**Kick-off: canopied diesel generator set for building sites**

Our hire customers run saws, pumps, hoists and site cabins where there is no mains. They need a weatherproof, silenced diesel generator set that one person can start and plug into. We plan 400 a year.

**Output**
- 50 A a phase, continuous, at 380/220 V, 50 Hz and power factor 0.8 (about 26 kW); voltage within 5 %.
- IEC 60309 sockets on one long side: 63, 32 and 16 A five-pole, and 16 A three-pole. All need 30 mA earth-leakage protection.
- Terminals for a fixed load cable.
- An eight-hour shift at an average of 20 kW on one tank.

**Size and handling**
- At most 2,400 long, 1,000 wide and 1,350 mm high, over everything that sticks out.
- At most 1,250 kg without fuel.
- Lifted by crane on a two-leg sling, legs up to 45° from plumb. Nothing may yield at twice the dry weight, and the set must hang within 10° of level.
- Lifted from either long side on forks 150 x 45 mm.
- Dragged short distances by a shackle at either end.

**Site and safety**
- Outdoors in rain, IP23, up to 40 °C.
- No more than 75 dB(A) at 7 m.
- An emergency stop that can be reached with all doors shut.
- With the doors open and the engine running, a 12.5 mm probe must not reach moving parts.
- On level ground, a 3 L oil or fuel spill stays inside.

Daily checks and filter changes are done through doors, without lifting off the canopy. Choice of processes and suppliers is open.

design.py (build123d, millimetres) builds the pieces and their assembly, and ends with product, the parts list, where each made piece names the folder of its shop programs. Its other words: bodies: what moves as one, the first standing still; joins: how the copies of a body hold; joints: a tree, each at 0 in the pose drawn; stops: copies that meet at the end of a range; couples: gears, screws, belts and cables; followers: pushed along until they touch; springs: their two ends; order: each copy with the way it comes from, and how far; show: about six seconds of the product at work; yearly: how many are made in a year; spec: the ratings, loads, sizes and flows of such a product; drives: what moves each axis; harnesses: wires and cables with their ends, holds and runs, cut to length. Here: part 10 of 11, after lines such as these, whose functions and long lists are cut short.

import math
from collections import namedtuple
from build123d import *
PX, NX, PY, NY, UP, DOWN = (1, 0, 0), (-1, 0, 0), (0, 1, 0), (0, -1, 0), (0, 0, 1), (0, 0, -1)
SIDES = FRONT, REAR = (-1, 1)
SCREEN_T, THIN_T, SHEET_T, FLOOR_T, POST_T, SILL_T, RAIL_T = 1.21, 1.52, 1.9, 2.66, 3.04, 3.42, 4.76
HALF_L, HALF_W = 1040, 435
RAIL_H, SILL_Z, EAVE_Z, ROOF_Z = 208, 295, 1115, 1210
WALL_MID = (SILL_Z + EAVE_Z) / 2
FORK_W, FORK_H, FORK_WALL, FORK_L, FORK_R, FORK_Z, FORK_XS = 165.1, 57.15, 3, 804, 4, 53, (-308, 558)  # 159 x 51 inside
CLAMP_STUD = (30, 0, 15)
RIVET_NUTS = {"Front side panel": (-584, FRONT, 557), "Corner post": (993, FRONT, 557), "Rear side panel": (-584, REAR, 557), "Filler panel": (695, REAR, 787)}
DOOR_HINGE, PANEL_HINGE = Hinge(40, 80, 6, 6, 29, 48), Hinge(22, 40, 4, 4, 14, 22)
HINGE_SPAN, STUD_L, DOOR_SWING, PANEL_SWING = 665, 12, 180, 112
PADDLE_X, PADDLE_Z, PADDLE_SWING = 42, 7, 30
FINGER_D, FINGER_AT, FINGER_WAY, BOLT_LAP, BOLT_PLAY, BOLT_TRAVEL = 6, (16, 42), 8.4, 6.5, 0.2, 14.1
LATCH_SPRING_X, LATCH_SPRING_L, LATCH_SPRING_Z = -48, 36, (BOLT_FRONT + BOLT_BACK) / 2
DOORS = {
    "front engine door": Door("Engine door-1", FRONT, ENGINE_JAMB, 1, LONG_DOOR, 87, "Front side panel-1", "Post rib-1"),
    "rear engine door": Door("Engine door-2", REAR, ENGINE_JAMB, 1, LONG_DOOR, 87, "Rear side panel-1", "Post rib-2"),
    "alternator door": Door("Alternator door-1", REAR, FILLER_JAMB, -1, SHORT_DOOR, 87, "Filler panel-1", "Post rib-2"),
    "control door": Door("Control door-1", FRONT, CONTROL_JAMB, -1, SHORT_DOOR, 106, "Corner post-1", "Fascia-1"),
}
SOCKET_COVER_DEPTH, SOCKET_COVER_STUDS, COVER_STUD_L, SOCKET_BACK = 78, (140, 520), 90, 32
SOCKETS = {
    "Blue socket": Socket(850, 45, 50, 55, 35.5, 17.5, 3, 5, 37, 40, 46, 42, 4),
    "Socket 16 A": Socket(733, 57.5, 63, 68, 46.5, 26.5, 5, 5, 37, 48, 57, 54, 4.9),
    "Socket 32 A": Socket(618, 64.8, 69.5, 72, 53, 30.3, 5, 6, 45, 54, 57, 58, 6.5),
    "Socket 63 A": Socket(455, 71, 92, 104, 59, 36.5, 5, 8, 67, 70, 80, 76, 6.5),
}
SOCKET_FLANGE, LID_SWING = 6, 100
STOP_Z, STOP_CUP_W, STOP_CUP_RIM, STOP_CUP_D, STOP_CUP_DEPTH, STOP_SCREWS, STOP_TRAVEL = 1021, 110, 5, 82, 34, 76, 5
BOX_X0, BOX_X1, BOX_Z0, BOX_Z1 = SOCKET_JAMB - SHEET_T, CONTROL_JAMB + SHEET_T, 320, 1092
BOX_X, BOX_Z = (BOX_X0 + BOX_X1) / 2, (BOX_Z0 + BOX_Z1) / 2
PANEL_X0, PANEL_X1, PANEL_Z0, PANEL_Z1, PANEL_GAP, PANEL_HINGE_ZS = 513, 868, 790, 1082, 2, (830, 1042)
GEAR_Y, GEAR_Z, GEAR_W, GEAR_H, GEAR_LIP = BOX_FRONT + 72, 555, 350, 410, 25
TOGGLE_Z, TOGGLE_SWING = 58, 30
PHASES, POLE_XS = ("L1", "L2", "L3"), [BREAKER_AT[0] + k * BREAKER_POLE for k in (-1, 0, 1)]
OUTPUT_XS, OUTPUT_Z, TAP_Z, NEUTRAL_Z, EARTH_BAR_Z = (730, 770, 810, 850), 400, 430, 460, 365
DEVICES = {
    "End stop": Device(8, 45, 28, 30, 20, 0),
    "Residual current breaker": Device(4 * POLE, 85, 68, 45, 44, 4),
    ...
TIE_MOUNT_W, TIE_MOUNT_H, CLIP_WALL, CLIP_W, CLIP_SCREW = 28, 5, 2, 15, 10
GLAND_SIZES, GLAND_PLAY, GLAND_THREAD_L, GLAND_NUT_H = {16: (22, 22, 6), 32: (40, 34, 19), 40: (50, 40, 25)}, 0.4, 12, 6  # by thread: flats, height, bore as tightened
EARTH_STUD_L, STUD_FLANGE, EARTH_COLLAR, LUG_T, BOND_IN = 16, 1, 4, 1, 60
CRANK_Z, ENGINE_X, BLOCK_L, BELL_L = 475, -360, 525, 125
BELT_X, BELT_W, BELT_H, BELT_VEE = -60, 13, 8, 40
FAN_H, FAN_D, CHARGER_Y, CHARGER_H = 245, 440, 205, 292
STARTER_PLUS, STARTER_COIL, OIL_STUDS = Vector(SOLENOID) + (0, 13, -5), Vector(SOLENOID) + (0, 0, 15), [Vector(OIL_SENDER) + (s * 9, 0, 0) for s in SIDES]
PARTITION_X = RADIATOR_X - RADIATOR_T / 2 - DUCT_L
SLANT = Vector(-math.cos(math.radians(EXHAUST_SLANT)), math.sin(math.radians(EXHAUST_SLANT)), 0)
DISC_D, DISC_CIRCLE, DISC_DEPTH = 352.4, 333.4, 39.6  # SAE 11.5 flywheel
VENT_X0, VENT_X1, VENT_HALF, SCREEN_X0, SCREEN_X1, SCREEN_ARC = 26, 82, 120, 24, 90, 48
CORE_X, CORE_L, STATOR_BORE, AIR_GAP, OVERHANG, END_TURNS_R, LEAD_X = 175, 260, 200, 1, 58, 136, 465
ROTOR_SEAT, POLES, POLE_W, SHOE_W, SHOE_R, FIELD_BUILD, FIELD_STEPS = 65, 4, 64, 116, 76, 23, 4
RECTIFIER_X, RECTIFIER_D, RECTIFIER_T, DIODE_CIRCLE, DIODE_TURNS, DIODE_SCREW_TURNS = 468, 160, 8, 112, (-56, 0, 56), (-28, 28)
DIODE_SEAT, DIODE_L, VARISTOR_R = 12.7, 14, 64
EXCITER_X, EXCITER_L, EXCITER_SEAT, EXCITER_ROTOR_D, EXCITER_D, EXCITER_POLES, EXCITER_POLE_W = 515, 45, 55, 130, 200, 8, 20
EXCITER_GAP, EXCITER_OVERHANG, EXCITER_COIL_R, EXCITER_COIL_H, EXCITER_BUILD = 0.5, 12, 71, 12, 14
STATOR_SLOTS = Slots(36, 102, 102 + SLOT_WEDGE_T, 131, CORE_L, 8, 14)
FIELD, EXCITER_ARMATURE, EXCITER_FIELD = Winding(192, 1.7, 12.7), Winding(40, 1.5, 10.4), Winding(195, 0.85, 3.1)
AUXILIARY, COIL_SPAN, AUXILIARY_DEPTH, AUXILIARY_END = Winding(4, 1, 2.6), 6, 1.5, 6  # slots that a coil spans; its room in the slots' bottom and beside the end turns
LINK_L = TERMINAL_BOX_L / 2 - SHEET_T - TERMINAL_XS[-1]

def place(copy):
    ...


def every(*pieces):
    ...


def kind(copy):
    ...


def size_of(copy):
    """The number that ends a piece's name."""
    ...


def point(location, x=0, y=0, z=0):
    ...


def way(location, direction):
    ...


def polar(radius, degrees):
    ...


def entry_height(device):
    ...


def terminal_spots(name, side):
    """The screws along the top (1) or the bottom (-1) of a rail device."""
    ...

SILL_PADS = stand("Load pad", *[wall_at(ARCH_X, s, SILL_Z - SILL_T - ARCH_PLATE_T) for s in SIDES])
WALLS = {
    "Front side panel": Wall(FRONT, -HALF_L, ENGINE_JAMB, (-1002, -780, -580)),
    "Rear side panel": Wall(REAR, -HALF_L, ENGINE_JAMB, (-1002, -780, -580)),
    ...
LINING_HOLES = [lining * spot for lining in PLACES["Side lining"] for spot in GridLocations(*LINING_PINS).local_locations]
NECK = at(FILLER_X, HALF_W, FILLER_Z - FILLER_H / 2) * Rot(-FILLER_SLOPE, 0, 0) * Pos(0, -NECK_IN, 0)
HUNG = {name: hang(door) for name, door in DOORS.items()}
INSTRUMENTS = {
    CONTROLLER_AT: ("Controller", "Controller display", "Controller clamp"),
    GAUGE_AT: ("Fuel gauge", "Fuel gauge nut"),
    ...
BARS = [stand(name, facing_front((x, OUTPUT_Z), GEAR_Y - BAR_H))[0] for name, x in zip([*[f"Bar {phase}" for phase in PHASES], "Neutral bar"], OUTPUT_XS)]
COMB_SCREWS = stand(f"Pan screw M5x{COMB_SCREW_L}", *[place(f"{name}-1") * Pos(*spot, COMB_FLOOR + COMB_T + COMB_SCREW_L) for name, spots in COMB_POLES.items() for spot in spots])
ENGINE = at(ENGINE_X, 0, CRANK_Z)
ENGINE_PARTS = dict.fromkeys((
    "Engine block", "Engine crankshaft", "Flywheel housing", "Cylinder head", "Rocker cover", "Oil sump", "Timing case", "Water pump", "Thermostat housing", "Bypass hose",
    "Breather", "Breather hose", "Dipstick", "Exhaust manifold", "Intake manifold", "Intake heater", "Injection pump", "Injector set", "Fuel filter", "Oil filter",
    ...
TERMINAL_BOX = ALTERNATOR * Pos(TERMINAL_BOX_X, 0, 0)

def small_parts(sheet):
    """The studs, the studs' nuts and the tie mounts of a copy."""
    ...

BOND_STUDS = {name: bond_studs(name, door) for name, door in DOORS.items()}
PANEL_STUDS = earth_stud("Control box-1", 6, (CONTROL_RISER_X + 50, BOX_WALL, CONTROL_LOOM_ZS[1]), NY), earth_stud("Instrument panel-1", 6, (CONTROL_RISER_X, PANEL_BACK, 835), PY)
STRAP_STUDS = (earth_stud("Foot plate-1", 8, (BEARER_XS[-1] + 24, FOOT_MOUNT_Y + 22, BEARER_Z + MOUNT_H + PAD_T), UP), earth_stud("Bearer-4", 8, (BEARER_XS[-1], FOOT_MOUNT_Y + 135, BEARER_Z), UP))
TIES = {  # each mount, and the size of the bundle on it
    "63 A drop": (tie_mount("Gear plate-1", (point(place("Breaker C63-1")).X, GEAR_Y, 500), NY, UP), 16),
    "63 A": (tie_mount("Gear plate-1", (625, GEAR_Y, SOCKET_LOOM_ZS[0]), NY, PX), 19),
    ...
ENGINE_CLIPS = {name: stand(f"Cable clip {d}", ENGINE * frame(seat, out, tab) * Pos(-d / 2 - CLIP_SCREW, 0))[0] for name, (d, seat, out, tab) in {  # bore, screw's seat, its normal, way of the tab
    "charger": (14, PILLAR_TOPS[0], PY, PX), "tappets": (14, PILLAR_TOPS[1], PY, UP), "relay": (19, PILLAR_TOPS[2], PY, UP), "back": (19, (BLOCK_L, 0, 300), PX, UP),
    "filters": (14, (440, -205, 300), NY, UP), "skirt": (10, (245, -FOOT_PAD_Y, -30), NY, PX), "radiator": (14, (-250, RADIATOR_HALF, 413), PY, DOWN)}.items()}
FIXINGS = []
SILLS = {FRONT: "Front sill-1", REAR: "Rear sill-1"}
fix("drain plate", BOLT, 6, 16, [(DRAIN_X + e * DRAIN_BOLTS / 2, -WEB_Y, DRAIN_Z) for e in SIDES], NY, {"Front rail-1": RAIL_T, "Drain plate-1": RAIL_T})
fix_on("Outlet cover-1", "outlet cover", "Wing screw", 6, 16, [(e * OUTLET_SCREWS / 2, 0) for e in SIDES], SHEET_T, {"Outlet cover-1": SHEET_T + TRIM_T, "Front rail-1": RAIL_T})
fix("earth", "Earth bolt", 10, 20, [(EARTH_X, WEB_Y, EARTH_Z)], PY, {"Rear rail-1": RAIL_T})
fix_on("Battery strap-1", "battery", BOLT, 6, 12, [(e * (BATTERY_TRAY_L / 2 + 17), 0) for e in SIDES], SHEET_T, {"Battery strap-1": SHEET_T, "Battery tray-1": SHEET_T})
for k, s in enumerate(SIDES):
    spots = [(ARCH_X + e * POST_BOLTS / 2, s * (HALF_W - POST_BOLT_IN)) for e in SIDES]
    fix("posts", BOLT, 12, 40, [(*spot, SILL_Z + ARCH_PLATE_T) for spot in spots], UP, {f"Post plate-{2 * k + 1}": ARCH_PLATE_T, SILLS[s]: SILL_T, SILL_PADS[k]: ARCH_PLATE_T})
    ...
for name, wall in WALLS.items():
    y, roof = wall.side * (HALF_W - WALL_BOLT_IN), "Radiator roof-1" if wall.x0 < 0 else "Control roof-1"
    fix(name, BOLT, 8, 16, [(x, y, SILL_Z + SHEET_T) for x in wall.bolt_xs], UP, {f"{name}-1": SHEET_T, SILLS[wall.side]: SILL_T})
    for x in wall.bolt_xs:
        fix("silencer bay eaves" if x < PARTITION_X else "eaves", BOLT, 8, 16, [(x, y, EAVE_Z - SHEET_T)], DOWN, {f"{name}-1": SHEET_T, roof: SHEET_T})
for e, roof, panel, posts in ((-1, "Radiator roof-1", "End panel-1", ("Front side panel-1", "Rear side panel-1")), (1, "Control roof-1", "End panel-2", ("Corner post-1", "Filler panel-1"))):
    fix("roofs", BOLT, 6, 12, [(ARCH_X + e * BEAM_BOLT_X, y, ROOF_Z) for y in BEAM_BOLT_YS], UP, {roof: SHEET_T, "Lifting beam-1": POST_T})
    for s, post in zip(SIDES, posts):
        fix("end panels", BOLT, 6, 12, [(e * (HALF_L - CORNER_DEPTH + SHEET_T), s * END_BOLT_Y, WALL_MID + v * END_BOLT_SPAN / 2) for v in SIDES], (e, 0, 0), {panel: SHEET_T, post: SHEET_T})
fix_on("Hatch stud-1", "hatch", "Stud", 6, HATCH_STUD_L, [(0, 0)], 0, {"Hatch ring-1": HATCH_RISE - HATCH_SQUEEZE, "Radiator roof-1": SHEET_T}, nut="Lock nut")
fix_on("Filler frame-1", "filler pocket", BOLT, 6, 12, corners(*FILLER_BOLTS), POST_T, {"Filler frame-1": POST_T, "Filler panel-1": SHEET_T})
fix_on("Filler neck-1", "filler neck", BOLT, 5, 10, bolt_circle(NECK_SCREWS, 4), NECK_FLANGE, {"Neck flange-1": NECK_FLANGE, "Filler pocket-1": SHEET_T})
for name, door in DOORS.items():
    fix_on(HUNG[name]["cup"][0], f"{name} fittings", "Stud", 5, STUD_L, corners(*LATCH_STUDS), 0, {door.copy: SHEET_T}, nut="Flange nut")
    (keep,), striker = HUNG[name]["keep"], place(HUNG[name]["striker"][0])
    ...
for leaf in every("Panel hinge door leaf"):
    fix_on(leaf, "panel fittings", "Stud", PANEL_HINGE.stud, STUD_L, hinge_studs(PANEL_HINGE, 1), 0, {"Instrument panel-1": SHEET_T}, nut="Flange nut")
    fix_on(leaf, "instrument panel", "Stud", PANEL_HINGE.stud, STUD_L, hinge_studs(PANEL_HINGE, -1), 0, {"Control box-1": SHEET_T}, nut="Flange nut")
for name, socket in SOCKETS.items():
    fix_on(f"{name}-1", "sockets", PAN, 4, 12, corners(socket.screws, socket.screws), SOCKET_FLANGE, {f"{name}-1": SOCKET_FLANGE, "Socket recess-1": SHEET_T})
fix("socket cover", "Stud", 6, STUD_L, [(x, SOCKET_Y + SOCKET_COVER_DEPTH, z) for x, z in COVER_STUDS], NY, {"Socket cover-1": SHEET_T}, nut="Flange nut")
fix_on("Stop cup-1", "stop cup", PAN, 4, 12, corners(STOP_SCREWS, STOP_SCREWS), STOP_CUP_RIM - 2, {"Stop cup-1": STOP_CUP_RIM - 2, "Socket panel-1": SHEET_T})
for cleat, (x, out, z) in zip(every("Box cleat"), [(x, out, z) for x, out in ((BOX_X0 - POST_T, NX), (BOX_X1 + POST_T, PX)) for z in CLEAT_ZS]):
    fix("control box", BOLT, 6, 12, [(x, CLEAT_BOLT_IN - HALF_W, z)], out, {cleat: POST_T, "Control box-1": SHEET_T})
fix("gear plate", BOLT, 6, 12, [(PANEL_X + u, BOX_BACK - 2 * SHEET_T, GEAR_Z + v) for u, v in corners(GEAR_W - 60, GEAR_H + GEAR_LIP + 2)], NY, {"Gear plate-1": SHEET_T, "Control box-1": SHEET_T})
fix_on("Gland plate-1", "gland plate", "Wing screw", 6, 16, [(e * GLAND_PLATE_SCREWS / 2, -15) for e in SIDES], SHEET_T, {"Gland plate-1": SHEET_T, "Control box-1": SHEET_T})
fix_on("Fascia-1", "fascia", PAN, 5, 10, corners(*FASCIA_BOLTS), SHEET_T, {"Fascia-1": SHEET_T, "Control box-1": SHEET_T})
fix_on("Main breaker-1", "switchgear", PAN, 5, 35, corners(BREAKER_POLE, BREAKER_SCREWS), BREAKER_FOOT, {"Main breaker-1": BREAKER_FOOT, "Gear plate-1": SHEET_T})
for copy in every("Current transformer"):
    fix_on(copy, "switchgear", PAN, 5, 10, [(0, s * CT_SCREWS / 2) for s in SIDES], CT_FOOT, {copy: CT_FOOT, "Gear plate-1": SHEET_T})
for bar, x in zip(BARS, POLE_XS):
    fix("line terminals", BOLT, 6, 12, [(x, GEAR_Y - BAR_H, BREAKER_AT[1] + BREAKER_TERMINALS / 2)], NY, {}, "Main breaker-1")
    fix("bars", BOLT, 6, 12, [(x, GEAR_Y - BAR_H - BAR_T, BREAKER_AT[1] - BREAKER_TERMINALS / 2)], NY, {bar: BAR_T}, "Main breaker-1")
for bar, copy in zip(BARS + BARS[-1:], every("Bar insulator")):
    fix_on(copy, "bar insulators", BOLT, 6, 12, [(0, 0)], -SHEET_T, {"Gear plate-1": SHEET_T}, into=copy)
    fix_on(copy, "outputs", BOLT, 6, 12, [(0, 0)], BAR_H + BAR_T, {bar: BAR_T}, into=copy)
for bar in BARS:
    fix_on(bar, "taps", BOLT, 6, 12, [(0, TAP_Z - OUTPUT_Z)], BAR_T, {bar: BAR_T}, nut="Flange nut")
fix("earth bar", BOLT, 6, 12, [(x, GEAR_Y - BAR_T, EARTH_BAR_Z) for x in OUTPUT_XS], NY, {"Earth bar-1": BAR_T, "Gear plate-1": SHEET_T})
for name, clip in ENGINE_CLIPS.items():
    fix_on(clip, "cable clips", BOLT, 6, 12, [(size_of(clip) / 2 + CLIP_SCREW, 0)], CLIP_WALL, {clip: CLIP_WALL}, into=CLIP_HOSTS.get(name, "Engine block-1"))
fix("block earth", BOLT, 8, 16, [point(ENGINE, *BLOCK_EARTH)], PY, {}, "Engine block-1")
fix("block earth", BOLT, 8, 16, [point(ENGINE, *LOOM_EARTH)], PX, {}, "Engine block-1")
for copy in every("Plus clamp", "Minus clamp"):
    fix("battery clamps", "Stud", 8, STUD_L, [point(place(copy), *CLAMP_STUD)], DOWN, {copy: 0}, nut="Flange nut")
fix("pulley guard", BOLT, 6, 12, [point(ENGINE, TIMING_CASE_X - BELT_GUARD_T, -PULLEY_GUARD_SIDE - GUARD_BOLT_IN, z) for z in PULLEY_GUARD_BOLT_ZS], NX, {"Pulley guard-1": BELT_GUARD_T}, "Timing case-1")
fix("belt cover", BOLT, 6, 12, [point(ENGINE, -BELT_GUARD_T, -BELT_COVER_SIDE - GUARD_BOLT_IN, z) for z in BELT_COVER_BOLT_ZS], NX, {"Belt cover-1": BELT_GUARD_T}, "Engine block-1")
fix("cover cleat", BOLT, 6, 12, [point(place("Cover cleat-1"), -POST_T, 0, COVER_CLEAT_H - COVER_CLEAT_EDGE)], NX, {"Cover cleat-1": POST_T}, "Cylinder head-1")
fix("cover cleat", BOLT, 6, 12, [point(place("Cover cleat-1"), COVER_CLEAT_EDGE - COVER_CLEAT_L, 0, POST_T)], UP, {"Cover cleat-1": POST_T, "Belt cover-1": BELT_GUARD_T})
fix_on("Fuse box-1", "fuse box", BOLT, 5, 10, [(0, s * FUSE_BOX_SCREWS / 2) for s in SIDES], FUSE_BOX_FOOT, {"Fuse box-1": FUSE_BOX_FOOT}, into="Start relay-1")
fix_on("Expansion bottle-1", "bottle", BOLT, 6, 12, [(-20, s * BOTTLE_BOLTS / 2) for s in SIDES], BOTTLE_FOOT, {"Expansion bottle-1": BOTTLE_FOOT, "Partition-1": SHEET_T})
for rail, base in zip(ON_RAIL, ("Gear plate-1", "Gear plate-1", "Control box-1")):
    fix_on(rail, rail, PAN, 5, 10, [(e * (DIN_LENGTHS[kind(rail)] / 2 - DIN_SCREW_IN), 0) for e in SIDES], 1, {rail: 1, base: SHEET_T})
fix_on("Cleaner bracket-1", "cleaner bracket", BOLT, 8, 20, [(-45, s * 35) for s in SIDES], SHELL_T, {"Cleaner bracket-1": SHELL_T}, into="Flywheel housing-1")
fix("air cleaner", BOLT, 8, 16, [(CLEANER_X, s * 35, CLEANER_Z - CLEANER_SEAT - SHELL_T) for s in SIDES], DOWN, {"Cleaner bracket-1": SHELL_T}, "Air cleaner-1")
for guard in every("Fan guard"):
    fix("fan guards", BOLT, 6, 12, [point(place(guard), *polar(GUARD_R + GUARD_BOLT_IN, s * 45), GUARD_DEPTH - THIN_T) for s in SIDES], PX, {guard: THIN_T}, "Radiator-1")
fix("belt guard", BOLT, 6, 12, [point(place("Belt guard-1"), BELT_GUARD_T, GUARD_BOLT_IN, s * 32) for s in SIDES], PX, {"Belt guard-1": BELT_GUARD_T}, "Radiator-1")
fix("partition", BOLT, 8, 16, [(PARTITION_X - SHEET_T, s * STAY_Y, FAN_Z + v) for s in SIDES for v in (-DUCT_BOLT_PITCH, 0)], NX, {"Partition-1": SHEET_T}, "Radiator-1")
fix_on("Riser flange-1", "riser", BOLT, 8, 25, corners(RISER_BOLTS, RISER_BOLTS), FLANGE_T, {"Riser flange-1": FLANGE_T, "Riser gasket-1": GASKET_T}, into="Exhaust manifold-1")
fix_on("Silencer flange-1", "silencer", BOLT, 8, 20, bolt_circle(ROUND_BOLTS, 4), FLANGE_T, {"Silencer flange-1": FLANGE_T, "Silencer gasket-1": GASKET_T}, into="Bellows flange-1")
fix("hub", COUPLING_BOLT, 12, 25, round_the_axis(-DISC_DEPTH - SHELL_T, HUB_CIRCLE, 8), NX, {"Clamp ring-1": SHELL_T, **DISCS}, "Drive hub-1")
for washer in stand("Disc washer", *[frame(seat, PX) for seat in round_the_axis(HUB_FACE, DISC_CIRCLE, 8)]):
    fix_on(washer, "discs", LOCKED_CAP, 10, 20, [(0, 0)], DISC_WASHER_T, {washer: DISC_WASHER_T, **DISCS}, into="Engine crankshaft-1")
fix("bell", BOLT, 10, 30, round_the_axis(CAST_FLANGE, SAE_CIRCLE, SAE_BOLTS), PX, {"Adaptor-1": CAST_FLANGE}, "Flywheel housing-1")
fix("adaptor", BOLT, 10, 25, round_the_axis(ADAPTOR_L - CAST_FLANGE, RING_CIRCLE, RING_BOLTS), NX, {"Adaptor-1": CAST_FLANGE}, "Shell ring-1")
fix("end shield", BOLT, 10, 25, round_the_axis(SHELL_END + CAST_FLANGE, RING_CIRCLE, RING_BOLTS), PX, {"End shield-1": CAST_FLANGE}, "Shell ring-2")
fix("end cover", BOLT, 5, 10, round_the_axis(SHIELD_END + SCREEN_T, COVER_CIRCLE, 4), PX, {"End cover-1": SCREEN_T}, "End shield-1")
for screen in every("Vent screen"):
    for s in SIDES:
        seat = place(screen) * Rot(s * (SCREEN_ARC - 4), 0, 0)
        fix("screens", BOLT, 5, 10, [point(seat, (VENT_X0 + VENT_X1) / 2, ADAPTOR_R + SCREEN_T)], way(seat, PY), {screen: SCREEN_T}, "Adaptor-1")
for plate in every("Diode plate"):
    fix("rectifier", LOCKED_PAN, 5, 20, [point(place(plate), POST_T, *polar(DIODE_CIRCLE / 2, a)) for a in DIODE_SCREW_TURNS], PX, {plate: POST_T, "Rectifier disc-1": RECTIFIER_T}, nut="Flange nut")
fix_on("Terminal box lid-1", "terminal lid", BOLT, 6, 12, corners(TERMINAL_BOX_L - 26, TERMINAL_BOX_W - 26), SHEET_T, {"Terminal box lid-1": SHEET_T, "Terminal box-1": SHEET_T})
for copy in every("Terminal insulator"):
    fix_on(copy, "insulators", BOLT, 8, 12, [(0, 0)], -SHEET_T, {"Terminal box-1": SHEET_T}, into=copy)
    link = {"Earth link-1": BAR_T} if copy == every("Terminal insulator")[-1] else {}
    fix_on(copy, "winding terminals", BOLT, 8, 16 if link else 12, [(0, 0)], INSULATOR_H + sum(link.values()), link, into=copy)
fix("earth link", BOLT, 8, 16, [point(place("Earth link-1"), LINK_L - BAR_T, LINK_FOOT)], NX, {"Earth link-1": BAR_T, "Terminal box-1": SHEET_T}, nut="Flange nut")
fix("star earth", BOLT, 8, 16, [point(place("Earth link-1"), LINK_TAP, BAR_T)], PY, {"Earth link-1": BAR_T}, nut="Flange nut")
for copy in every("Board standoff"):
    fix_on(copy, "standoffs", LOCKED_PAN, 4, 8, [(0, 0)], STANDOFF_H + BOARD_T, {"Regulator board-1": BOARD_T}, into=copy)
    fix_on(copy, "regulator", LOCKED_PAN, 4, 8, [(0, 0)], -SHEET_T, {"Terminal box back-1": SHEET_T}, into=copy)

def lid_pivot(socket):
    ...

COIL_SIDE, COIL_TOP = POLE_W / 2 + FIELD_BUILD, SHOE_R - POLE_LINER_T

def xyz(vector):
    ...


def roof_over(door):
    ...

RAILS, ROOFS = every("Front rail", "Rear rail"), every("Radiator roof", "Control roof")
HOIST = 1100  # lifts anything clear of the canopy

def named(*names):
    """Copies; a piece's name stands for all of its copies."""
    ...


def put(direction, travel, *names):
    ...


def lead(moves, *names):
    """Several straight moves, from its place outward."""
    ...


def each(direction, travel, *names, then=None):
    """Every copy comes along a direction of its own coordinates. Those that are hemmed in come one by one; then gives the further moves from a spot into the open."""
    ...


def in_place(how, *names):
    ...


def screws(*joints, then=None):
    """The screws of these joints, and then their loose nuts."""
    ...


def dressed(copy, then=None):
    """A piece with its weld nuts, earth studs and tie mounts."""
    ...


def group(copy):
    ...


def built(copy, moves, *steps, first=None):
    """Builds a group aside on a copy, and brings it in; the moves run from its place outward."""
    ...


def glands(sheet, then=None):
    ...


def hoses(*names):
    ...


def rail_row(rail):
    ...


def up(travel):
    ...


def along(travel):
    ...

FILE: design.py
def across(travel):
    return [(0, travel, 0)]


def singly(spot):
    return []


def inboard(spot, travel=105):
    return across(-math.copysign(travel, spot.Y))


def to_box_mouth(spot):
    """Round the control box's lips."""
    return along(math.copysign(100, BOX_X - spot.X)) if BOX_X0 < spot.X < BOX_X1 and abs(spot.X - BOX_X) > 140 else []


def under_the_panel(spot):
    return across(30) + to_box_mouth(spot) + up(PANEL_Z0 - 15 - spot.Z)


def round_the_jamb(spot):
    """From behind a hinge to the free lane under the roof."""
    return inboard(spot, 25) + up(EAVE_Z - 25 - spot.Z) + inboard(spot, 190)


def out_of_the_adaptor(spot):
    """From a drive disc's screw past the fan's rim, and round it to the nearer air outlet."""
    y, z = spot.Y, spot.Z - CRANK_Z
    midway = polar(DISC_CIRCLE / 2, 45)[0]
    stations = [(y, z), *[(math.copysign(u, y), math.copysign(v, z)) for u, v in ((midway, midway), (z, y)) if abs(z) > VENT_HALF]]
    return along(68) + [(0, b[0] - a[0], b[1] - a[1]) for a, b in zip(stations, stations[1:])] + across(math.copysign(120, y))


def sill_steps(k, side):
    return built(SILLS[side], up(100), built(SILL_PADS[k], up(-100)), put(DOWN, 100, *every("Sill gusset")[2 * k:2 * k + 2]))


def post_steps(k, side):
    rib, inward = every("Post rib")[k], (0, -side, 0)
    keeps = [HUNG[name]["keep"][0] for name, door in DOORS.items() if door.shuts_on == rib]
    bolts = [f.screw for f in FIXINGS if f.joint == "posts" and SILLS[side] in f.through]
    return built(every("Centre post")[k], up(HOIST), put(inward, 50, rib), put(DOWN, 20, every("Post plate")[2 * k]), built(every("Post plate")[2 * k + 1], up(50)),
                 put(inward, 50, *keeps)) + each(UP, 42, *bolts, then=lambda spot: up(150) + inboard(spot, 60))


def wall_steps(name, *steps):
    rivet_nuts = [nut for nut, wall in zip(every("Rivet nut"), RIVET_NUTS) if wall == name]
    return built(f"{name}-1", across(250 * WALLS[name].side), each(UP, 20, *rivet_nuts), *steps) + screws(name, then=lambda spot: inboard(spot, 250) if spot.X < PARTITION_X else inboard(spot))


def lining_steps(k):
    count = len(LINING_HOLES) // 2
    return [step for names in (every("Lining pin")[k * count:][:count], [every("Side lining")[k]], every("Lining cap")[k * count:][:count]) for step in each(UP, 60, *names)]


def striker_steps(name):
    striker, = HUNG[name]["striker"]
    setting = [f.nut for f in FIXINGS if f.joint == f"{name} striker setting"]
    return built(striker, across(80 * DOORS[name].side), each(DOWN, 30, *setting)) + screws(f"{name} striker", then=lambda spot: up(80))


def door_steps(name, *steps):
    door, parts = DOORS[name], HUNG[name]
    hinges = [step for pair in zip(parts["leaves"], parts["fixed leaves"]) for step in each(DOWN, 20, *pair)]
    latch = put((0, door.side, 0), 60, *parts["cup"], *parts["paddle"], *parts["bolt"], *parts["spring"])
    hung = built(door.copy, across(150 * door.side), built(parts["band"][0], across(-40 * door.side)), *steps, hinges, latch, screws(f"{name} fittings"), each(UP, 40, *parts["mats"]))
    return in_place("threaded", *parts["seal"]) + hung + screws(name, then=round_the_jamb)  # the sprung bolt rides over its striker


def roof_steps(k, *steps):
    ledges = [HUNG[name]["ledges"][1] for name, door in DOORS.items() if roof_over(door) == ROOFS[k]]
    return built(ROOFS[k], up(300), put((SIDES[k], 0, 0), 40, every("Roof cap")[k]), put(DOWN, 120, every("Roof bow")[k], *ledges), *steps)


SKID_STEPS = [
    dressed("Front rail-1"), built("Floor plate-1", across(50), put(DOWN, 20, every("Tank boss")[-1])), built("Rear rail-1", across(50)),
    put(NY, FORK_L + 50, "Fork tube"), each(NY, 86, "Rail rib"), put(UP, 120, "Tray wall", "Tank sleeper"),
    built("Tank shell-1", up(120), put(DOWN, 100, "Tank baffle", "Tank end"), put(DOWN, 20, "Tank bottom"), put(UP, 20, "Tank spigot", *every("Tank boss")[:-1]),
          built("Battery tray-1", up(20))),
    *[built(bearer, up(50)) for bearer in every("Bearer")], *[sill_steps(k, side) for k, side in enumerate(SIDES)],
    each(PX, 100, "End plate"), each(PX, 100, "Nose strap"), put(UP, 20, *[parts["ledges"][0] for parts in HUNG.values()]),
    *[put((0, -side, 0), 90, plug) for side, plug in zip(SIDES, every("Sill plug"))],
    built("Drain plate-1", across(40) + along(60) + up(300), each(UP, 25, "Drain fitting")), screws("drain plate", "earth"),
    in_place("threaded", "Outlet trim"), put(NY, 90, "Outlet cover"), screws("outlet cover"),
    each(UP, 20, "Sealing ring"), put(UP, 120, "Fuel standpipe", "Vent standpipe", "Level sender"), each(UP, 20, "Tank drain plug"),
    *[put(UP, 60, *mount) for mount in zip(every("Mount base"), every("Mount rubber"), every("Mount cap"))], screws("mounts"),
]
ROTOR_STEPS = built(
    "Rotor shaft-1", along(-700),
    built("Rotor core-1", along(450), put(PX, 300, "Damper bar"), each(PX, 20, "Damper segment"), put(PX, 320, "Coil support"), each(PX, 180, *every("Pole washer")[:POLES]),
          each(PX, 180, *every("Pole washer")[POLES:]), in_place("wound", "Pole liner"), in_place("wound", "Field coil"),
          put(NX, 130, *every("Coil wedge")[:POLES]), put(PX, 130, *every("Coil wedge")[POLES:])),
    built("Rectifier disc-1", along(170), put(PX, 20, "Diode plate"), put(PX, 20, "Diode", "Varistor"), screws("rectifier")), put(PX, 150, "Rectifier circlip"),
    built("Exciter rotor core-1", along(120), put(PX, 60, "Exciter slot liner"), in_place("wound", "Exciter rotor winding"), put(PX, 70, "Exciter slot wedge")),
    put(PX, 40, "Bearing inner ring", "Bearing outer ring"), put(PX, 20, "Circlip"), put(UP, 100, "Hub key"),
    built("Drive hub-1", along(-140), put(PX, 50, "Rotor fan"), put(NY, 14, "Fan set screw")),
    *[put(NX, 20, copy) for copy in ("Drive disc-2", "Drive disc-1", "Clamp ring")], screws("hub"))
# The stator stands on its end shield, and the rotor is lowered into it and into the bearing's seat on an eye bolt. Four 0.8 mm plastic strips in the air gap then carry
# the rotor, until the adaptor is bolted to the engine and the discs lie in the flywheel's recess; they are drawn out through the air outlets. The discs' screws go in
# by the same outlets, and the engine is barred round to tighten each there.
ALTERNATOR_STEPS = built(
    "Stator shell-1", along(150), each(NX, 30, "Shell ring"), put(UP, 30, "Lifting lug"), put(DOWN, 150, "Foot gusset"), built("Foot plate-1", up(-30)),
    built("Terminal box-1", up(100), put(PY, 20, "Terminal box back")),
    built("Stator core-1", along(420), put(PX, 290, "Slot liner"), in_place("wound", "Auxiliary winding"), in_place("wound", "Stator winding"), put(PX, 340, "Slot wedge")),
    put(NX, 30, "Adaptor"), screws("adaptor"), glands("Terminal box-1", lambda spot: along(30 if spot.X < point(TERMINAL_BOX).X else -30)),
    lead(across(40) + along(20) + up(130), "Terminal insulator"), screws("insulators"),
    lead([(-30, 30, 0), (0, 0, 130)], "Earth link"), screws("earth link", then=lambda spot: along(-30) if spot.X < point(place("Earth link-1"), LINK_L).X else []), screws("winding terminals", "star earth"),
    built("Regulator board-1", across(-40) + up(150), put(PY, 20, "Board standoff"), screws("standoffs")), screws("regulator"),
    built("End shield-1", along(130), put(NX, 100, "Bearing O-ring"),
          built("Exciter stator core-1", along(-80), in_place("wound", "Exciter pole liner"), in_place("wound", "Exciter field coil"))),
    screws("end shield"), ROTOR_STEPS, put(PX, 30, "End cover"), screws("end cover"))
POWER_UNIT_STEPS = built(
    "Engine block-1", up(HOIST),
    *[built(foot, across(100 * side), put(DOWN, 20, sole)) for side, foot, sole in zip(SIDES, every("Engine foot"), every("Engine sole"))], screws("engine feet"),
    lead(along(-20) + up(-170) + across(-400), "Pulley guard"), built("Belt cover-1", along(-8) + up(10) + across(-450)), screws("pulley guard", "belt cover"),
    lead(up(5) + along(-60) + up(250), "Cover cleat"), screws("cover cleat", then=lambda spot: along(-55) + up(250)),
    put(PY, 50, "Fuse box"), screws("fuse box", "block earth"),
    ALTERNATOR_STEPS, screws("bell", then=singly), each(UP, 22, "Disc washer", then=out_of_the_adaptor), screws("discs", then=out_of_the_adaptor),
    each(PY, 100, "Vent screen"), screws("screens"),
    built("Air cleaner-1", up(300), put(DOWN, 60, "Cleaner bracket"), screws("air cleaner")), screws("cleaner bracket"), hoses("Intake hose"),
    first=[{"put": every(*ENGINE_PARTS)}]) + screws("power unit", then=lambda spot: up(20))
COOLING_STEPS = [
    built("Radiator-1", along(-110) + up(HOIST), put(UP, 20, "Radiator cap"), put(PX, 40, "Coolant switch")), screws("radiator", then=lambda spot: up(60)),
    each(PX, 300, "Fan guard"), screws("fan guards", then=singly), put(PY, 200, "Belt guard"), screws("belt guard"),
    each(UP, 10, *ENGINE_CLIPS.values(), then=singly), screws("cable clips"),
    hoses("Top hose", "Bottom hose", "Coolant drain hose", "Oil drain hose", "Fuel feed hose", "Fuel return hose"),
    put(UP, 200, "Riser gasket"),
    built("Exhaust elbow-1", up(300), put(DOWN, 20, "Riser flange"), put(SLANT, 20, "Exhaust bellows"), put(SLANT, 20, "Exhaust pipe"), put(NX, 20, "Bellows flange")),
    screws("riser", then=singly), in_place("wound", "Exhaust lagging"), in_place("opened", "Lagging clip"),
    built("Partition-1", along(-40) + up(HOIST)), screws("partition"), lead(along(10) + across(-200), "Expansion bottle"), screws("bottle"), hoses("Overflow hose"),
    put(NX, 40, "Silencer gasket"),
    built("Silencer shell-1", along(-3) + up(100) + along(-20) + up(HOIST), built("Transfer tube-1", across(600), put(NY, 60, "Silencer baffle-1"), put(PY, 60, "Silencer baffle-2")),
          put(NY, 20, "Silencer end-1"), put(PY, 20, "Silencer end-2"), put(PX, 80, "Silencer inlet"), put(PX, 20, "Silencer flange"), put(UP, 160, "Tail pipe"),
          put(DOWN, 50, "Silencer stand"), put(DOWN, 20, "Stand foot")),
    screws("silencer", then=singly), screws("silencer feet", then=lambda spot: up(60)),
    *[lead([(-30, 0, 6)] + up(40) + across(250 * side), stay) for side, stay in zip(SIDES, every("Radiator stay"))],
    screws("stay feet", then=lambda spot: up(60)), screws("stay heads", then=lambda spot: along(-20) + across(math.copysign(200, spot.Y))),
    lead(up(135) + across(350), "Battery"), built("Battery strap-1", up(105) + across(250), put(DOWN, 200, "Battery pad")), screws("battery", then=lambda spot: up(100)),
    lead(up(30) + across(200), "Plus clamp", "Minus clamp"), screws("battery clamps"), lead(up(40) + across(200), "Clamp boot"),
]
CONTROL_BOX_STEPS = built(
    "Control box-1", up(HOIST), rail_row("DIN rail-2"),
    built("Gear plate-1", across(-250), rail_row("DIN rail-1"), rail_row("Short DIN rail-1"), put(UP, 60, "Comb bar"), put(NY, 40, *COMB_SCREWS),
          put(NY, 30, "Main breaker", "Main breaker toggle"), put(NY, 30, "Current transformer", "Bar insulator", "Earth bar"),
          screws("switchgear", "bar insulators", "earth bar"), put(NY, 60, *BARS), screws("bars", "outputs", "taps", "line terminals")),
    screws("gear plate"), glands("Control box-1", to_box_mouth),
    built("Instrument panel-1", across(-80), *[put(NY, 20, *pair) for pair in zip(every("Panel hinge door leaf"), every("Panel hinge frame leaf"))], screws("panel fittings"),
          put(NY, 60, "Controller", "Controller display"), put(NY, 60, "Fuel gauge", "Alarm lamp"), put(NY, 30, "Key switch head", "Key switch lock"),
          put(NY, 30, "Cam lock barrel", "Cam lock plug"), put(PY, 60, "Controller clamp", "Fuel gauge nut", "Alarm lamp nut", "Key switch nut", "Cam lock nut"),
          put(PY, 60, "Key switch contacts")),
    screws("instrument panel", then=under_the_panel), each(DOWN, 10, "Cam lock cam", then=under_the_panel), first=dressed("Control box-1", to_box_mouth)) + screws("control box")
CANOPY_STEPS = [
    *[post_steps(k, side) for k, side in enumerate(SIDES)], built("Lifting beam-1", up(100), put(UP, 110, "Lifting eye", "Beam doubler")), screws("beam"),
    wall_steps("Front side panel", lining_steps(0)), wall_steps("Rear side panel", lining_steps(1)), wall_steps("Filler panel", put(NY, 140, "Filler lining")),
    built("Filler pocket-1", across(200), put(PY, 20, "Filler frame")), screws("filler pocket"),
    built("Filler neck-1", [way(NECK, UP) * 70, (0, 200, 0)], each(DOWN, 60, "Neck flange")), screws("filler neck", then=lambda spot: up(30)), hoses("Filler hose"),
    lead([way(NECK, UP) * 20, (0, 200, 0)], "Fuel cap"), put(PX, 20, "Vent elbow"), lead(along(-20) + across(200), "Vent cap"), hoses("Vent hose"),
    wall_steps("Corner post", put(PX, 10, *every("Box cleat")[2:])),
    wall_steps("Socket panel", put(NX, 10, *every("Box cleat")[:2]), built("Socket recess-1", across(120), put(PY, 20, "Cover stud")),
               *[put(NY, 160, name, f"{name} lid") for name in SOCKETS], screws("sockets"), put(NY, 50, "Stop cup"), screws("stop cup"), put(NY, 50, "Stop disc"),
               put(NY, 60, "Emergency stop body", "Emergency stop head"), put(PY, 30, "Emergency stop nut"), put(PY, 30, "Emergency stop contacts"),
               built("Socket cover-1", across(100), glands("Socket cover-1")), screws("socket cover")),
    CONTROL_BOX_STEPS, put(UP, 30, "Terminal box lid"), screws("terminal lid"),
    built("Gland plate-1", up(14) + [(0, -38, 8)] + up(22) + across(-150), glands("Gland plate-1")), screws("gland plate", then=lambda spot: across(-100)),
    built("Fascia-1", across(-30) + up(40) + across(-100), striker_steps("control door")), screws("fascia"),
    roof_steps(0, put(DOWN, 120, "Roof lining-1", "Hatch lining", "Roof seal"), put(PX, 750, "Eave plug"), put(UP, 20, "Hatch ring"),
               built("Radiator hatch-1", up(30), put(DOWN, 20, "Hatch stud")), screws("hatch")),
    roof_steps(1, put(DOWN, 120, *every("Roof lining")[1:])), screws("roofs"), screws("eaves", then=lambda spot: inboard(spot, 190)),
    screws("silencer bay eaves", then=lambda spot: inboard(spot) + up(-300)),
    *[striker_steps(name) for name in DOORS if name != "control door"],
    door_steps("front engine door"), door_steps("rear engine door"), door_steps("alternator door", put(NY, 40, "Door hood")),
    door_steps("control door", in_place("threaded", "Window rubber"), put(NY, 30, "Window pane")),
    built("End panel-1", along(-120), *[built(baffle, along(30), put(NX, 80, lining)) for baffle, lining in zip(every("Outlet baffle"), every("Baffle lining"))], put(PX, 30, "Heat shield")),
    built("End panel-2", along(120), *[built(hood, along(-30), put(PX, 100, lining)) for hood, lining in zip(every("Inlet hood"), every("Hood lining"))]),
    screws("end panels"), put(NY, 20, "Rating plate"),
]
ORDER = sum([*SKID_STEPS, POWER_UNIT_STEPS, *COOLING_STEPS, *CANOPY_STEPS], [])


# ================================================================ what moves
RPM, RATED_TORQUE, PEAK_TORQUE, SET_GRAMS = 1500, 210, 229, 1091000
BODIES, JOINTS, FOLLOWERS, SPRINGS = {"frame": ["Front rail-1"]}, [], [], []


def fastenings(*joints):
    return [copy for f in FIXINGS if f.joint in joints for copy in (f.screw, f.nut) if copy]


def moves(name, members, sort, where, axis, on="frame", **more):
    """Enters a body, and the joint that carries it at the origin of where."""
    BODIES[name] = named(*members)
    JOINTS.append({"name": name, "type": sort, "on": on, "moves": name, "at": xyz(point(where)), "axis": xyz(way(where, axis)), **more})


moves("crank", ["Engine crankshaft", "Rotor shaft", "Hub key", "Drive hub", "Drive disc", "Disc washer", "Clamp ring", "Rotor fan", "Fan set screw", "Rotor core", "Field coil", "Pole liner",
                "Pole washer", "Damper bar", "Damper segment", "Coil support", "Coil wedge", "Rectifier disc", "Rectifier circlip", "Diode plate", "Diode", "Varistor",
                "Exciter rotor core", "Exciter rotor winding", "Exciter slot liner", "Exciter slot wedge", "Bearing inner ring", "Circlip",
                *fastenings("hub", "discs", "rectifier")], "hinge", ENGINE, PX)
moves("fan", ["Cooling fan"], "hinge", ENGINE * Pos(BELT_X, 0, FAN_H), PX)
moves("charger", ["Charger pulley"], "hinge", ENGINE * Pos(BELT_X, CHARGER_Y, CHARGER_H), PX)
DOOR_EXTRAS = {"alternator door": ["Door hood"], "control door": ["Window rubber", "Window pane"]}
for name, door in DOORS.items():
    parts = HUNG[name]
    latch = place(parts["cup"][0])
    moves(name, [door.copy, *[copy for key in ("band", "mats", "leaves", "cup", "spring") for copy in parts[key]], *sum(small_parts(parts["band"][0]), []),
                 *fastenings(f"{name} fittings"), *DOOR_EXTRAS.get(name, [])], "hinge", place(parts["leaves"][0]) * Pos(0, 0, -DOOR_HINGE.rise), PY,
          range=[0, DOOR_SWING], after={f"{name} paddle": PADDLE_SWING}, holds_by=parts["bolt"] + parts["striker"])
    moves(f"{name} paddle", parts["paddle"], "hinge", latch * Pos(PADDLE_X, 0, PADDLE_Z), NY, name, range=[0, PADDLE_SWING], holds_by="hand")
    moves(f"{name} bolt", parts["bolt"], "slide", latch * Pos(0, 0, LATCH_SPRING_Z), NX, name, range=[0, BOLT_TRAVEL])
    FOLLOWERS.append({"joint": f"{name} bolt", "between": parts["bolt"] + parts["paddle"], "toward": -1})
    SPRINGS.append({"copy": parts["spring"][0], "from": [name, xyz(point(latch, LATCH_SPRING_X, 0, LATCH_SPRING_Z))],
                    "to": [f"{name} bolt", xyz(point(latch, LATCH_SPRING_X + LATCH_SPRING_L, 0, LATCH_SPRING_Z))]})
for name, socket in SOCKETS.items():
    moves(f"{name.lower()} lid", [f"{name} lid"], "hinge", place(f"{name}-1") * Pos(0, *lid_pivot(socket)), NX, range=[0, LID_SWING], holds_by="hand")
moves("emergency stop", ["Emergency stop head"], "slide", place("Emergency stop head-1"), DOWN, range=[0, STOP_TRAVEL], holds_by=every("Emergency stop head", "Emergency stop body"))
moves("main breaker", ["Main breaker toggle"], "hinge", place("Main breaker-1") * Pos(0, 0, TOGGLE_Z), NX, range=[0, TOGGLE_SWING], holds_by=every("Main breaker toggle", "Main breaker"))
KEY_PARTS, LOCK_PARTS = ["Key switch lock"], ["Cam lock plug", "Cam lock cam"]
moves("instrument panel", ["Instrument panel", "Panel hinge door leaf", *[name for names in INSTRUMENTS.values() for name in names if name not in KEY_PARTS + LOCK_PARTS],
                           *sum(small_parts("Instrument panel-1"), []), *fastenings("panel fittings")], "hinge",
      place("Panel hinge door leaf-1") * Pos(0, 0, -PANEL_HINGE.rise), PY, range=[0, PANEL_SWING],
      after={"control door paddle": PADDLE_SWING, "control door": DOOR_SWING, "panel lock": 90}, holds_by=["Cam lock cam-1", "Control box-1"])
moves("key", KEY_PARTS, "hinge", place("Key switch lock-1"), DOWN, "instrument panel", range=[0, 90], holds_by=every("Key switch lock", "Key switch head"))
moves("panel lock", LOCK_PARTS, "hinge", place("Cam lock plug-1"), UP, "instrument panel", range=[0, 90], holds_by=every("Cam lock plug", "Cam lock barrel"))
moves("radiator hatch", ["Radiator hatch", "Hatch stud", *fastenings("hatch")], "hinge", place("Hatch stud-1"), DOWN, holds_by=every("Hatch ring", "Radiator hatch"))
moves("fuel cap", ["Fuel cap"], "screw", place("Fuel cap-1"), UP, pitch=3, range=[0, 1800], comes_out=True)
moves("radiator cap", ["Radiator cap"], "screw", place("Radiator cap-1"), UP, pitch=3, range=[0, 1260], comes_out=True, after={"radiator hatch": 180})


# Supplies: the stator gives 380/220 V, 57 A; the battery 12 V, 400 A while cranking; the charger 14 V, 25 A; the stator's auxiliary winding 61 V, 2.6 A.
# Power: stator > terminal box ("Stator leads") > current transformers > main breaker 63 A ("Mains") > output bars > residual current breaker ("Taps", "Neutral")
#   > comb bar > four breakers > four sockets ("Socket 63 A", "Small sockets"). The star point is earthed once, by the earth link.
# Excitation: auxiliary winding > regulator board > exciter field ("Regulator"); exciter armature > diodes > main field and varistor ("Rotor").
#   The coils of each field are wound in series from one wire. At each start the fuel relay flashes the field with 12 V, 1.4 A ("Engine loom"),
#   until the board's relay parts both poles from the battery.
# Starting: battery > starter, block > battery ("Battery plus", "Battery minus"). From the starter's stud the fuse box feeds heater, start relay and controls, and takes the charge.
# Controls ("Engine loom", "Controls"): fuse 15 A > control breaker 10 A > key > controller. One contact of the stop button feeds the controller's fuel and start outputs,
#   the other the contacts of the fuel and start relays, so that it drops the stop solenoid by itself. The third relay trips the main breaker and lights the lamp.
#   Oil pressure, coolant temperature and level, speed and charge go to the controller, the fuel level to the gauge. The fan is driven by the belt.
HARNESSES = []
CORES = {"L1": "brown", "L2": "black", "L3": "grey", "N": "blue", "PE": "green-yellow"}
LINE_AMPS = 57


def harness(name, after, ends, holds, runs, wires):
    HARNESSES.append({"name": name, "ends": ends, "holds": holds, "runs": runs, "wires": wires} | ({"after": after} if after else {}))


def end(copy, by, spot, out, **more):
    """A wire's end on a copy, at a spot of that copy's own coordinates."""
    return {"on": copy, "by": by, "at": xyz(point(place(copy), *spot)), "out": xyz(Vector(out).normalized()), **more}


def ring(copy, d, spot, out, stud):
    return end(copy, f"ring M{d}", spot, out, row=xyz(stud))


def under(screw, out):
    """A lug under a screw's head."""
    return ring(screw, next(f.d for f in FIXINGS if f.screw == screw), (0, 0, 0), out, way(place(screw), UP))


def on_stud(stud, out):
    return ring(stud, size_of(stud), (0, 0, EARTH_COLLAR), out, way(place(stud), UP))


def pins(copy, by, spots, out):
    """Several wires side by side; spots gives each pin's place on the copy."""
    middle = sum((Vector(spot) for spot in spots.values()), Vector()) / len(spots)
    return end(copy, by, middle, out, pins={str(pin): xyz(point(place(copy), *spot)) for pin, spot in spots.items()})


def terminals(copy, side, *poles):
    """Ferrules in the top (1) or the bottom (-1) of a rail device."""
    d = DEVICES[kind(copy)]
    spots = {k + 1: (x, side * d.h / 2, entry_height(d)) for k, (x, _) in enumerate(terminal_spots(kind(copy), side))}
    return pins(copy, "ferrule", {pole: spots[pole] for pole in poles or spots}, (0, 0, side))


def socket_terminals(name):
    """IEC 60309-2: seen from the front, the phases and then the neutral follow the earth clockwise."""
    s = SOCKETS[name]
    nets = ("PE", "N", "L1") if s.poles == 3 else ("PE", "N", "L3", "L2", "L1")
    return pins(f"{name}-1", "ferrule", {net: (*polar(s.circle / 2, k * 360 / s.poles - 90), -SOCKET_BACK) for k, net in enumerate(nets)}, PY)


def tie(name):
    mount, bundle = TIES[name]
    return {"tie": mount, "at": xyz(point(place(mount), z=TIE_MOUNT_H + bundle / 2)), "along": xyz(way(place(mount), PX))}


def clip(name):
    copy = ENGINE_CLIPS[name]
    return {"by": copy, "at": xyz(point(place(copy), z=size_of(copy) / 2 + CLIP_WALL)), "along": xyz(way(place(copy), PY))}


def gland(copy):
    return {"by": copy, "at": xyz(point(place(copy), z=0.75 * GLAND_SIZES[size_of(copy)][1])), "along": xyz(way(place(copy), UP))}


def fork(x, y, z, direction):
    return {"at": [x, y, z], "along": xyz(Vector(direction).normalized())}


def heads(joint):
    return [f.screw for f in FIXINGS if f.joint == joint]


def covered(cover, *via):
    return {"via": list(via), "cover": cover}


def by_hand(*via):
    return {"via": list(via), "dressed": True}


# earth bonds
for name, (on_door, on_wall) in BOND_STUDS.items():
    door = DOORS[name]
    loop = [door.jamb + door.way * 50, door.side * (HALF_W - 42), WALL_MID - 80] if name == "control door" else [door.jamb + door.way * 30, door.side * (HALF_W - 62), WALL_MID - 120]
    harness(f"Bond of the {name}", None, {"door": on_stud(on_door, DOWN), "wall": on_stud(on_wall, DOWN)}, {},
            [["door", 200 if name == "control door" else 280, loop, "wall"]], [["PE", "door.1", "wall.1", "4 mm2 flex green-yellow"]])
harness("Bond of the instrument panel", group("Control box-1"), {"box": on_stud(PANEL_STUDS[0], DOWN), "panel": on_stud(PANEL_STUDS[1], PX)}, {},
        [["box", 305, [890, -260, 930], [850, -340, 840], "panel"]], [["PE", "box.1", "panel.1", "2.5 mm2 flex green-yellow"]])
harness("Frame strap", group("Engine block-1"), {"foot": on_stud(STRAP_STUDS[0], PY), "skid": on_stud(STRAP_STUDS[1], PX)}, {},
        [["foot", 165, [660, 265, 290], "skid"]], [["PE", "foot.1", "skid.1", "16 mm2 flex green-yellow"]])

# starting
harness("Battery plus", "Plus clamp-1", {"post": ring("Plus clamp-1", 8, CLAMP_STUD, NX, UP), "starter": ring("Starter motor-1", 8, STARTER_PLUS, PY, NX)}, {},
        [covered("sleeve", "post", 415, [-175, 316, 430], [-70, 300, 560], [10, 280, 640], "starter")], [["B+", "post.1", "starter.1", "35 mm2 flex red", 50]])
harness("Battery minus", "Minus clamp-1", {"post": ring("Minus clamp-1", 8, CLAMP_STUD, PX, UP), "block": under(heads("block earth")[0], DOWN)}, {},
        [["post", 255, [210, 300, 410], [170, 250, 425], [125, 195, 430], "block"]], [["0V", "post.1", "block.1", "35 mm2 flex black", 50]])

# alternator
WINDING_NETS = (*PHASES, "N")
harness("Stator leads", group("End shield-1"),
        {"winding": pins("Stator winding-1", "lead", {net: (LEAD_X - CORE_X + 9 * (k - 1.5), -10, END_TURNS_R) for k, net in enumerate(WINDING_NETS)}, UP),
         **{net: under(screw, DOWN) for net, screw in zip(WINDING_NETS, heads("winding terminals"))}},
        {"rise": fork(735, -5, 675, (-1, 0, 0.5))},
        [["winding", 75, "rise"], ["rise", 205, [600, -35, 655], "L1"], ["rise", 160, [640, -35, 655], "L2"], ["rise", 120, [675, -35, 660], "L3"], ["rise", 90, [700, -35, 662], "N"]],
        [[net, f"winding.{net}", f"{net}.1", f"16 mm2 silicone {CORES[net]}", LINE_AMPS * (net != "N")] for net in WINDING_NETS])
harness("Regulator", group("End shield-1"),
        {"board": {"board": "Regulator board-1", "ref": "J1"},
         "auxiliary": pins("Auxiliary winding-1", "lead", {net: (CORE_L + STATOR_SLOTS.straight - AUXILIARY_END / 2, 10 + 4 * k, STATOR_SLOTS.bottom - 0.7) for k, net in enumerate(("AUX1", "AUX2"))}, UP),
         "winding": pins("Stator winding-1", "lead", {net: (LEAD_X - CORE_X + 4 * (k - 1), 14, END_TURNS_R - 0.7) for k, net in enumerate(("N", "L1"))}, UP),
         "field": end("Exciter field coil-1", "lead", (-EXCITER_L / 2 - EXCITER_BUILD, 0, EXCITER_COIL_R + 9), (-0.3, 0, 1), row=xyz(PY), pitch=4)},
        {"fork": fork(762, 25, 665, UP)},
        [["board", 80, "fork"], ["fork", 70, "auxiliary"], ["fork", 58, "winding"], covered("sleeve", "fork", 130, [772, 20, 624], [792, 10, 605], "field")],
        [[net, f"board.{k + 1}", to, f"1 mm2 silicone {colour}", amps] for k, (net, to, colour, amps) in enumerate((
            ("AUX1", "auxiliary.AUX1", "yellow", AUXILIARY.amps), ("AUX2", "auxiliary.AUX2", "white", AUXILIARY.amps),
            ("F+", "field.1", "red", EXCITER_FIELD.amps), ("F-", "field.2", "black", EXCITER_FIELD.amps),
            ("N", "winding.N", "blue", 0.1), ("L1", "winding.L1", "brown", 0.1)))])

for k, phase in enumerate("UVW"):  # each phase of the exciter goes to a diode on either plate
    diodes = every("Diode")[k::len(DIODE_TURNS)]
    taps = [(-EXCITER_OVERHANG, *polar(DIODE_CIRCLE / 2, DIODE_TURNS[k] + turn)) for turn in (0, 180)]
    for sign, diode, tap in zip(("plus", "minus"), diodes, taps):
        harness(f"Rotor, {phase} to {sign}", group("Exciter rotor core-1"), {"winding": end("Exciter rotor winding-1", "lead", tap, NX), "diode": end(diode, "solder", (DIODE_L, 0, 0), PX)},
                {}, [["winding", 12, "diode"]], [[phase, "winding.1", "diode.1", "1.5 mm2 silicone yellow", 7.3]])
for net, side, diode_plate, coil, colour in (("DC+", 1, "Diode plate-1", "Field coil-4", "red"), ("DC-", -1, "Diode plate-2", "Field coil-2", "black")):
    harness(f"Rotor, varistor to {net}", group("Exciter rotor core-1"),
            {"varistor": end("Varistor-1", "lead", (15, 6 * side, VARISTOR_R), (0, side, 0)), "plate": end(diode_plate, "solder", (POST_T, 20, VARISTOR_R * side), PX)}, {},
            [["varistor", 20, "plate"]], [[net, "varistor.1", "plate.1", f"0.5 mm2 silicone {colour}"]])
    harness(f"Rotor, {net}", group("Exciter rotor core-1"),
            {"plate": end(diode_plate, "solder", (POST_T, RECTIFIER_D / 2 - 7, 0), way(place(diode_plate), (0.3, 1, 0))),
             "coil": end(coil, "lead", (CORE_L / 2 + FIELD_BUILD, 0, COIL_TOP - 14), way(place(coil), (0.4, 0, 1)))}, {},
            [by_hand("plate", 57, *[xyz(point(place(diode_plate), x, RECTIFIER_D / 2 + rise)) for x, rise in ((4.5, 7), (-4, 14), (-12.5, 7))], "coil")], [[net, "plate.1", "coil.1", f"2.5 mm2 silicone {colour}", FIELD.amps]])

# power
FEEDS = dict(zip(CORES, heads("winding terminals") + heads("star earth")))
harness("Mains", group("Control box-1"),
        {**{f"from {net}": under(screw, UP) for net, screw in FEEDS.items()}, **{net: under(screw, UP) for net, screw in zip(PHASES, heads("line terminals"))},
         "N": under(heads("outputs")[-1], PX), "PE": under(heads("earth bar")[-1], PX)},
        {"out": gland("Cable gland 40-1"), "in": gland("Cable gland 40-2"), "side": tie("mains")},
        [["from L1", 285, [600, -55, 752], [740, -55, 752], "out"], ["from L2", 235, [645, -64, 752], "out"], ["from L3", 180, [690, -70, 745], "out"], ["from N", 130, "out"], ["from PE", 95, "out"],
         covered("sleeve", "out", 195, [885, -90, 775], "in"),
         ["in", 350, [880, -300, 815], [805, -340, 790], [800, -343, 722], "L1"], ["in", 320, [885, -305, 805], [830, -342, 780], [825, -343, 722], "L2"],
         ["in", 295, [890, -305, 795], [852, -343, 765], [850, -343, 722], "L3"], ["in", 265, [920, -280, 760], "side"], ["side", 225, [915, -325, 480], "N"], ["side", 315, [925, -305, 400], "PE"]],
        [[net, f"from {net}.1", f"{net}.1", f"16 mm2 silicone {colour}", LINE_AMPS * (net in PHASES)] for net, colour in CORES.items()])
for k, net in enumerate(WINDING_NETS):
    inlet = terminals("Residual current breaker-1", -1, k + 1)
    harness(f"Taps, {net}", group("Control box-1"), {"bar": under(heads("taps")[k], (-1, 0, 1)), "breaker": inlet}, {},
            [["bar", 205 + 5 * k, [(OUTPUT_XS[k] + inlet["at"][0]) / 2 - 15, GEAR_Y - 50, 515], "breaker"]],
            [[net, "bar.1", f"breaker.{k + 1}", f"16 mm2 silicone {CORES[net]}", LINE_AMPS * (net != "N")]])
harness("Neutral", group("Control box-1"), {"breaker": terminals("Residual current breaker-1", 1, 4), "terminal": terminals("Power terminal-1", 1, 1)}, {"top": tie("neutral")},
        [["breaker", 200, [745, -325, 772], "top", 415, [500, -295, 745], [497, -335, 600], "terminal"]], [["N", "breaker.4", "terminal.1", "16 mm2 silicone blue", 32]])
harness("Socket 63 A", group("Control box-1"),
        {"breaker": terminals("Breaker C63-1", -1), "N": terminals("Power terminal-1", -1, 4), "PE": terminals("Earth terminal-1", -1, 4), "socket": socket_terminals("Socket 63 A")},
        {"drop": tie("63 A drop"), "low": tie("63 A"), "join": fork(520, -328, 385, (-1, 0.3, 0.2))},
        [["breaker", 135, "drop", 170, [675, -322, 400], "low", 115, "join"], ["N", 95, [568, -342, 390], "join"], ["PE", 165, [625, -350, 385], "join"],
         covered("ties", "join", 265, [455, -288, 420], [404, -288, 420], [345, -260, 440], "socket")],
        [*[[net, f"breaker.{k + 1}", f"socket.{net}", f"16 mm2 silicone {CORES[net]}", LINE_AMPS] for k, net in enumerate(PHASES)],
         *[[net, f"{net}.4", f"socket.{net}", f"16 mm2 silicone {CORES[net]}"] for net in ("N", "PE")]])
BRANCHES = {"32": ("Breaker C32-1", "Socket 32 A", 6, 32), "16": ("Breaker C16-1", "Socket 16 A", 2.5, 16), "blue": ("Single breaker-1", "Blue socket", 2.5, 16)}  # with mm2 and amps
IN_THE_BOX = {"after": group("Control box-1")}  # the sockets are wired on the bench, and their tails once the box is in
harness("Small sockets", "Stop cup-1",
        {**{f"breaker {key}": terminals(branch[0], -1) | IN_THE_BOX for key, branch in BRANCHES.items()}, **{f"socket {key}": socket_terminals(branch[1]) for key, branch in BRANCHES.items()},
         "N": terminals("Power terminal-1", 1, 2, 3, 4) | IN_THE_BOX, "PE": terminals("Earth terminal-1", 1, 2, 3, 4) | IN_THE_BOX},
        {"plate": tie("32 A"), "join": fork(512, -326, 556, (-1, 0.4, -0.15)), "split": fork(375, -280, 555, (-1, 0, 1)), "cover": tie("16 A")},
        [["breaker 32", 85, "plate"], ["PE", 105, "plate"], ["plate", 80, "join"], ["breaker 16", 110, [555, -335, 580], "join"], ["breaker blue", 85, "join"], ["N", 100, [555, -335, 535], "join"],
         ["join", 165, [455, -288, 540], [404, -288, 540], "split"], ["split", 115, [330, -260, 600], "socket 32"], ["split", 130, "cover"],
         ["cover", 105, [335, -260, 725], "socket 16"], ["cover", 210, [330, -260, 825], "socket blue"]],
        [wire for n, (key, (breaker, _, mm2, amps)) in enumerate(BRANCHES.items()) for wire in (
            *[[f"{net} {key}", f"breaker {key}.{k + 1}", f"socket {key}.{net}", f"{mm2} mm2 silicone {CORES[net]}", amps] for k, net in enumerate(PHASES[:DEVICES[kind(breaker)].poles])],
            *[[net, f"{net}.{n + 2}", f"socket {key}.{net}", f"{mm2} mm2 silicone {CORES[net]}"] for net in ("N", "PE")])])

# controls: the ways of the terminal strip, whose bottom takes the engine's loom
STRIP = {net: k + 1 for k, net in enumerate(("+12V", "0V", "FUEL", "START", "HEAT", "D+", "OIL", "OIL LOW", "TEMP", "COOLANT", "LEVEL", "SPEED+", "SPEED-", "SENSE"))}
SIGNAL, FEED = "0.5 mm2 flex", "1.5 mm2 flex"
harness("Engine loom", group("Control box-1"),
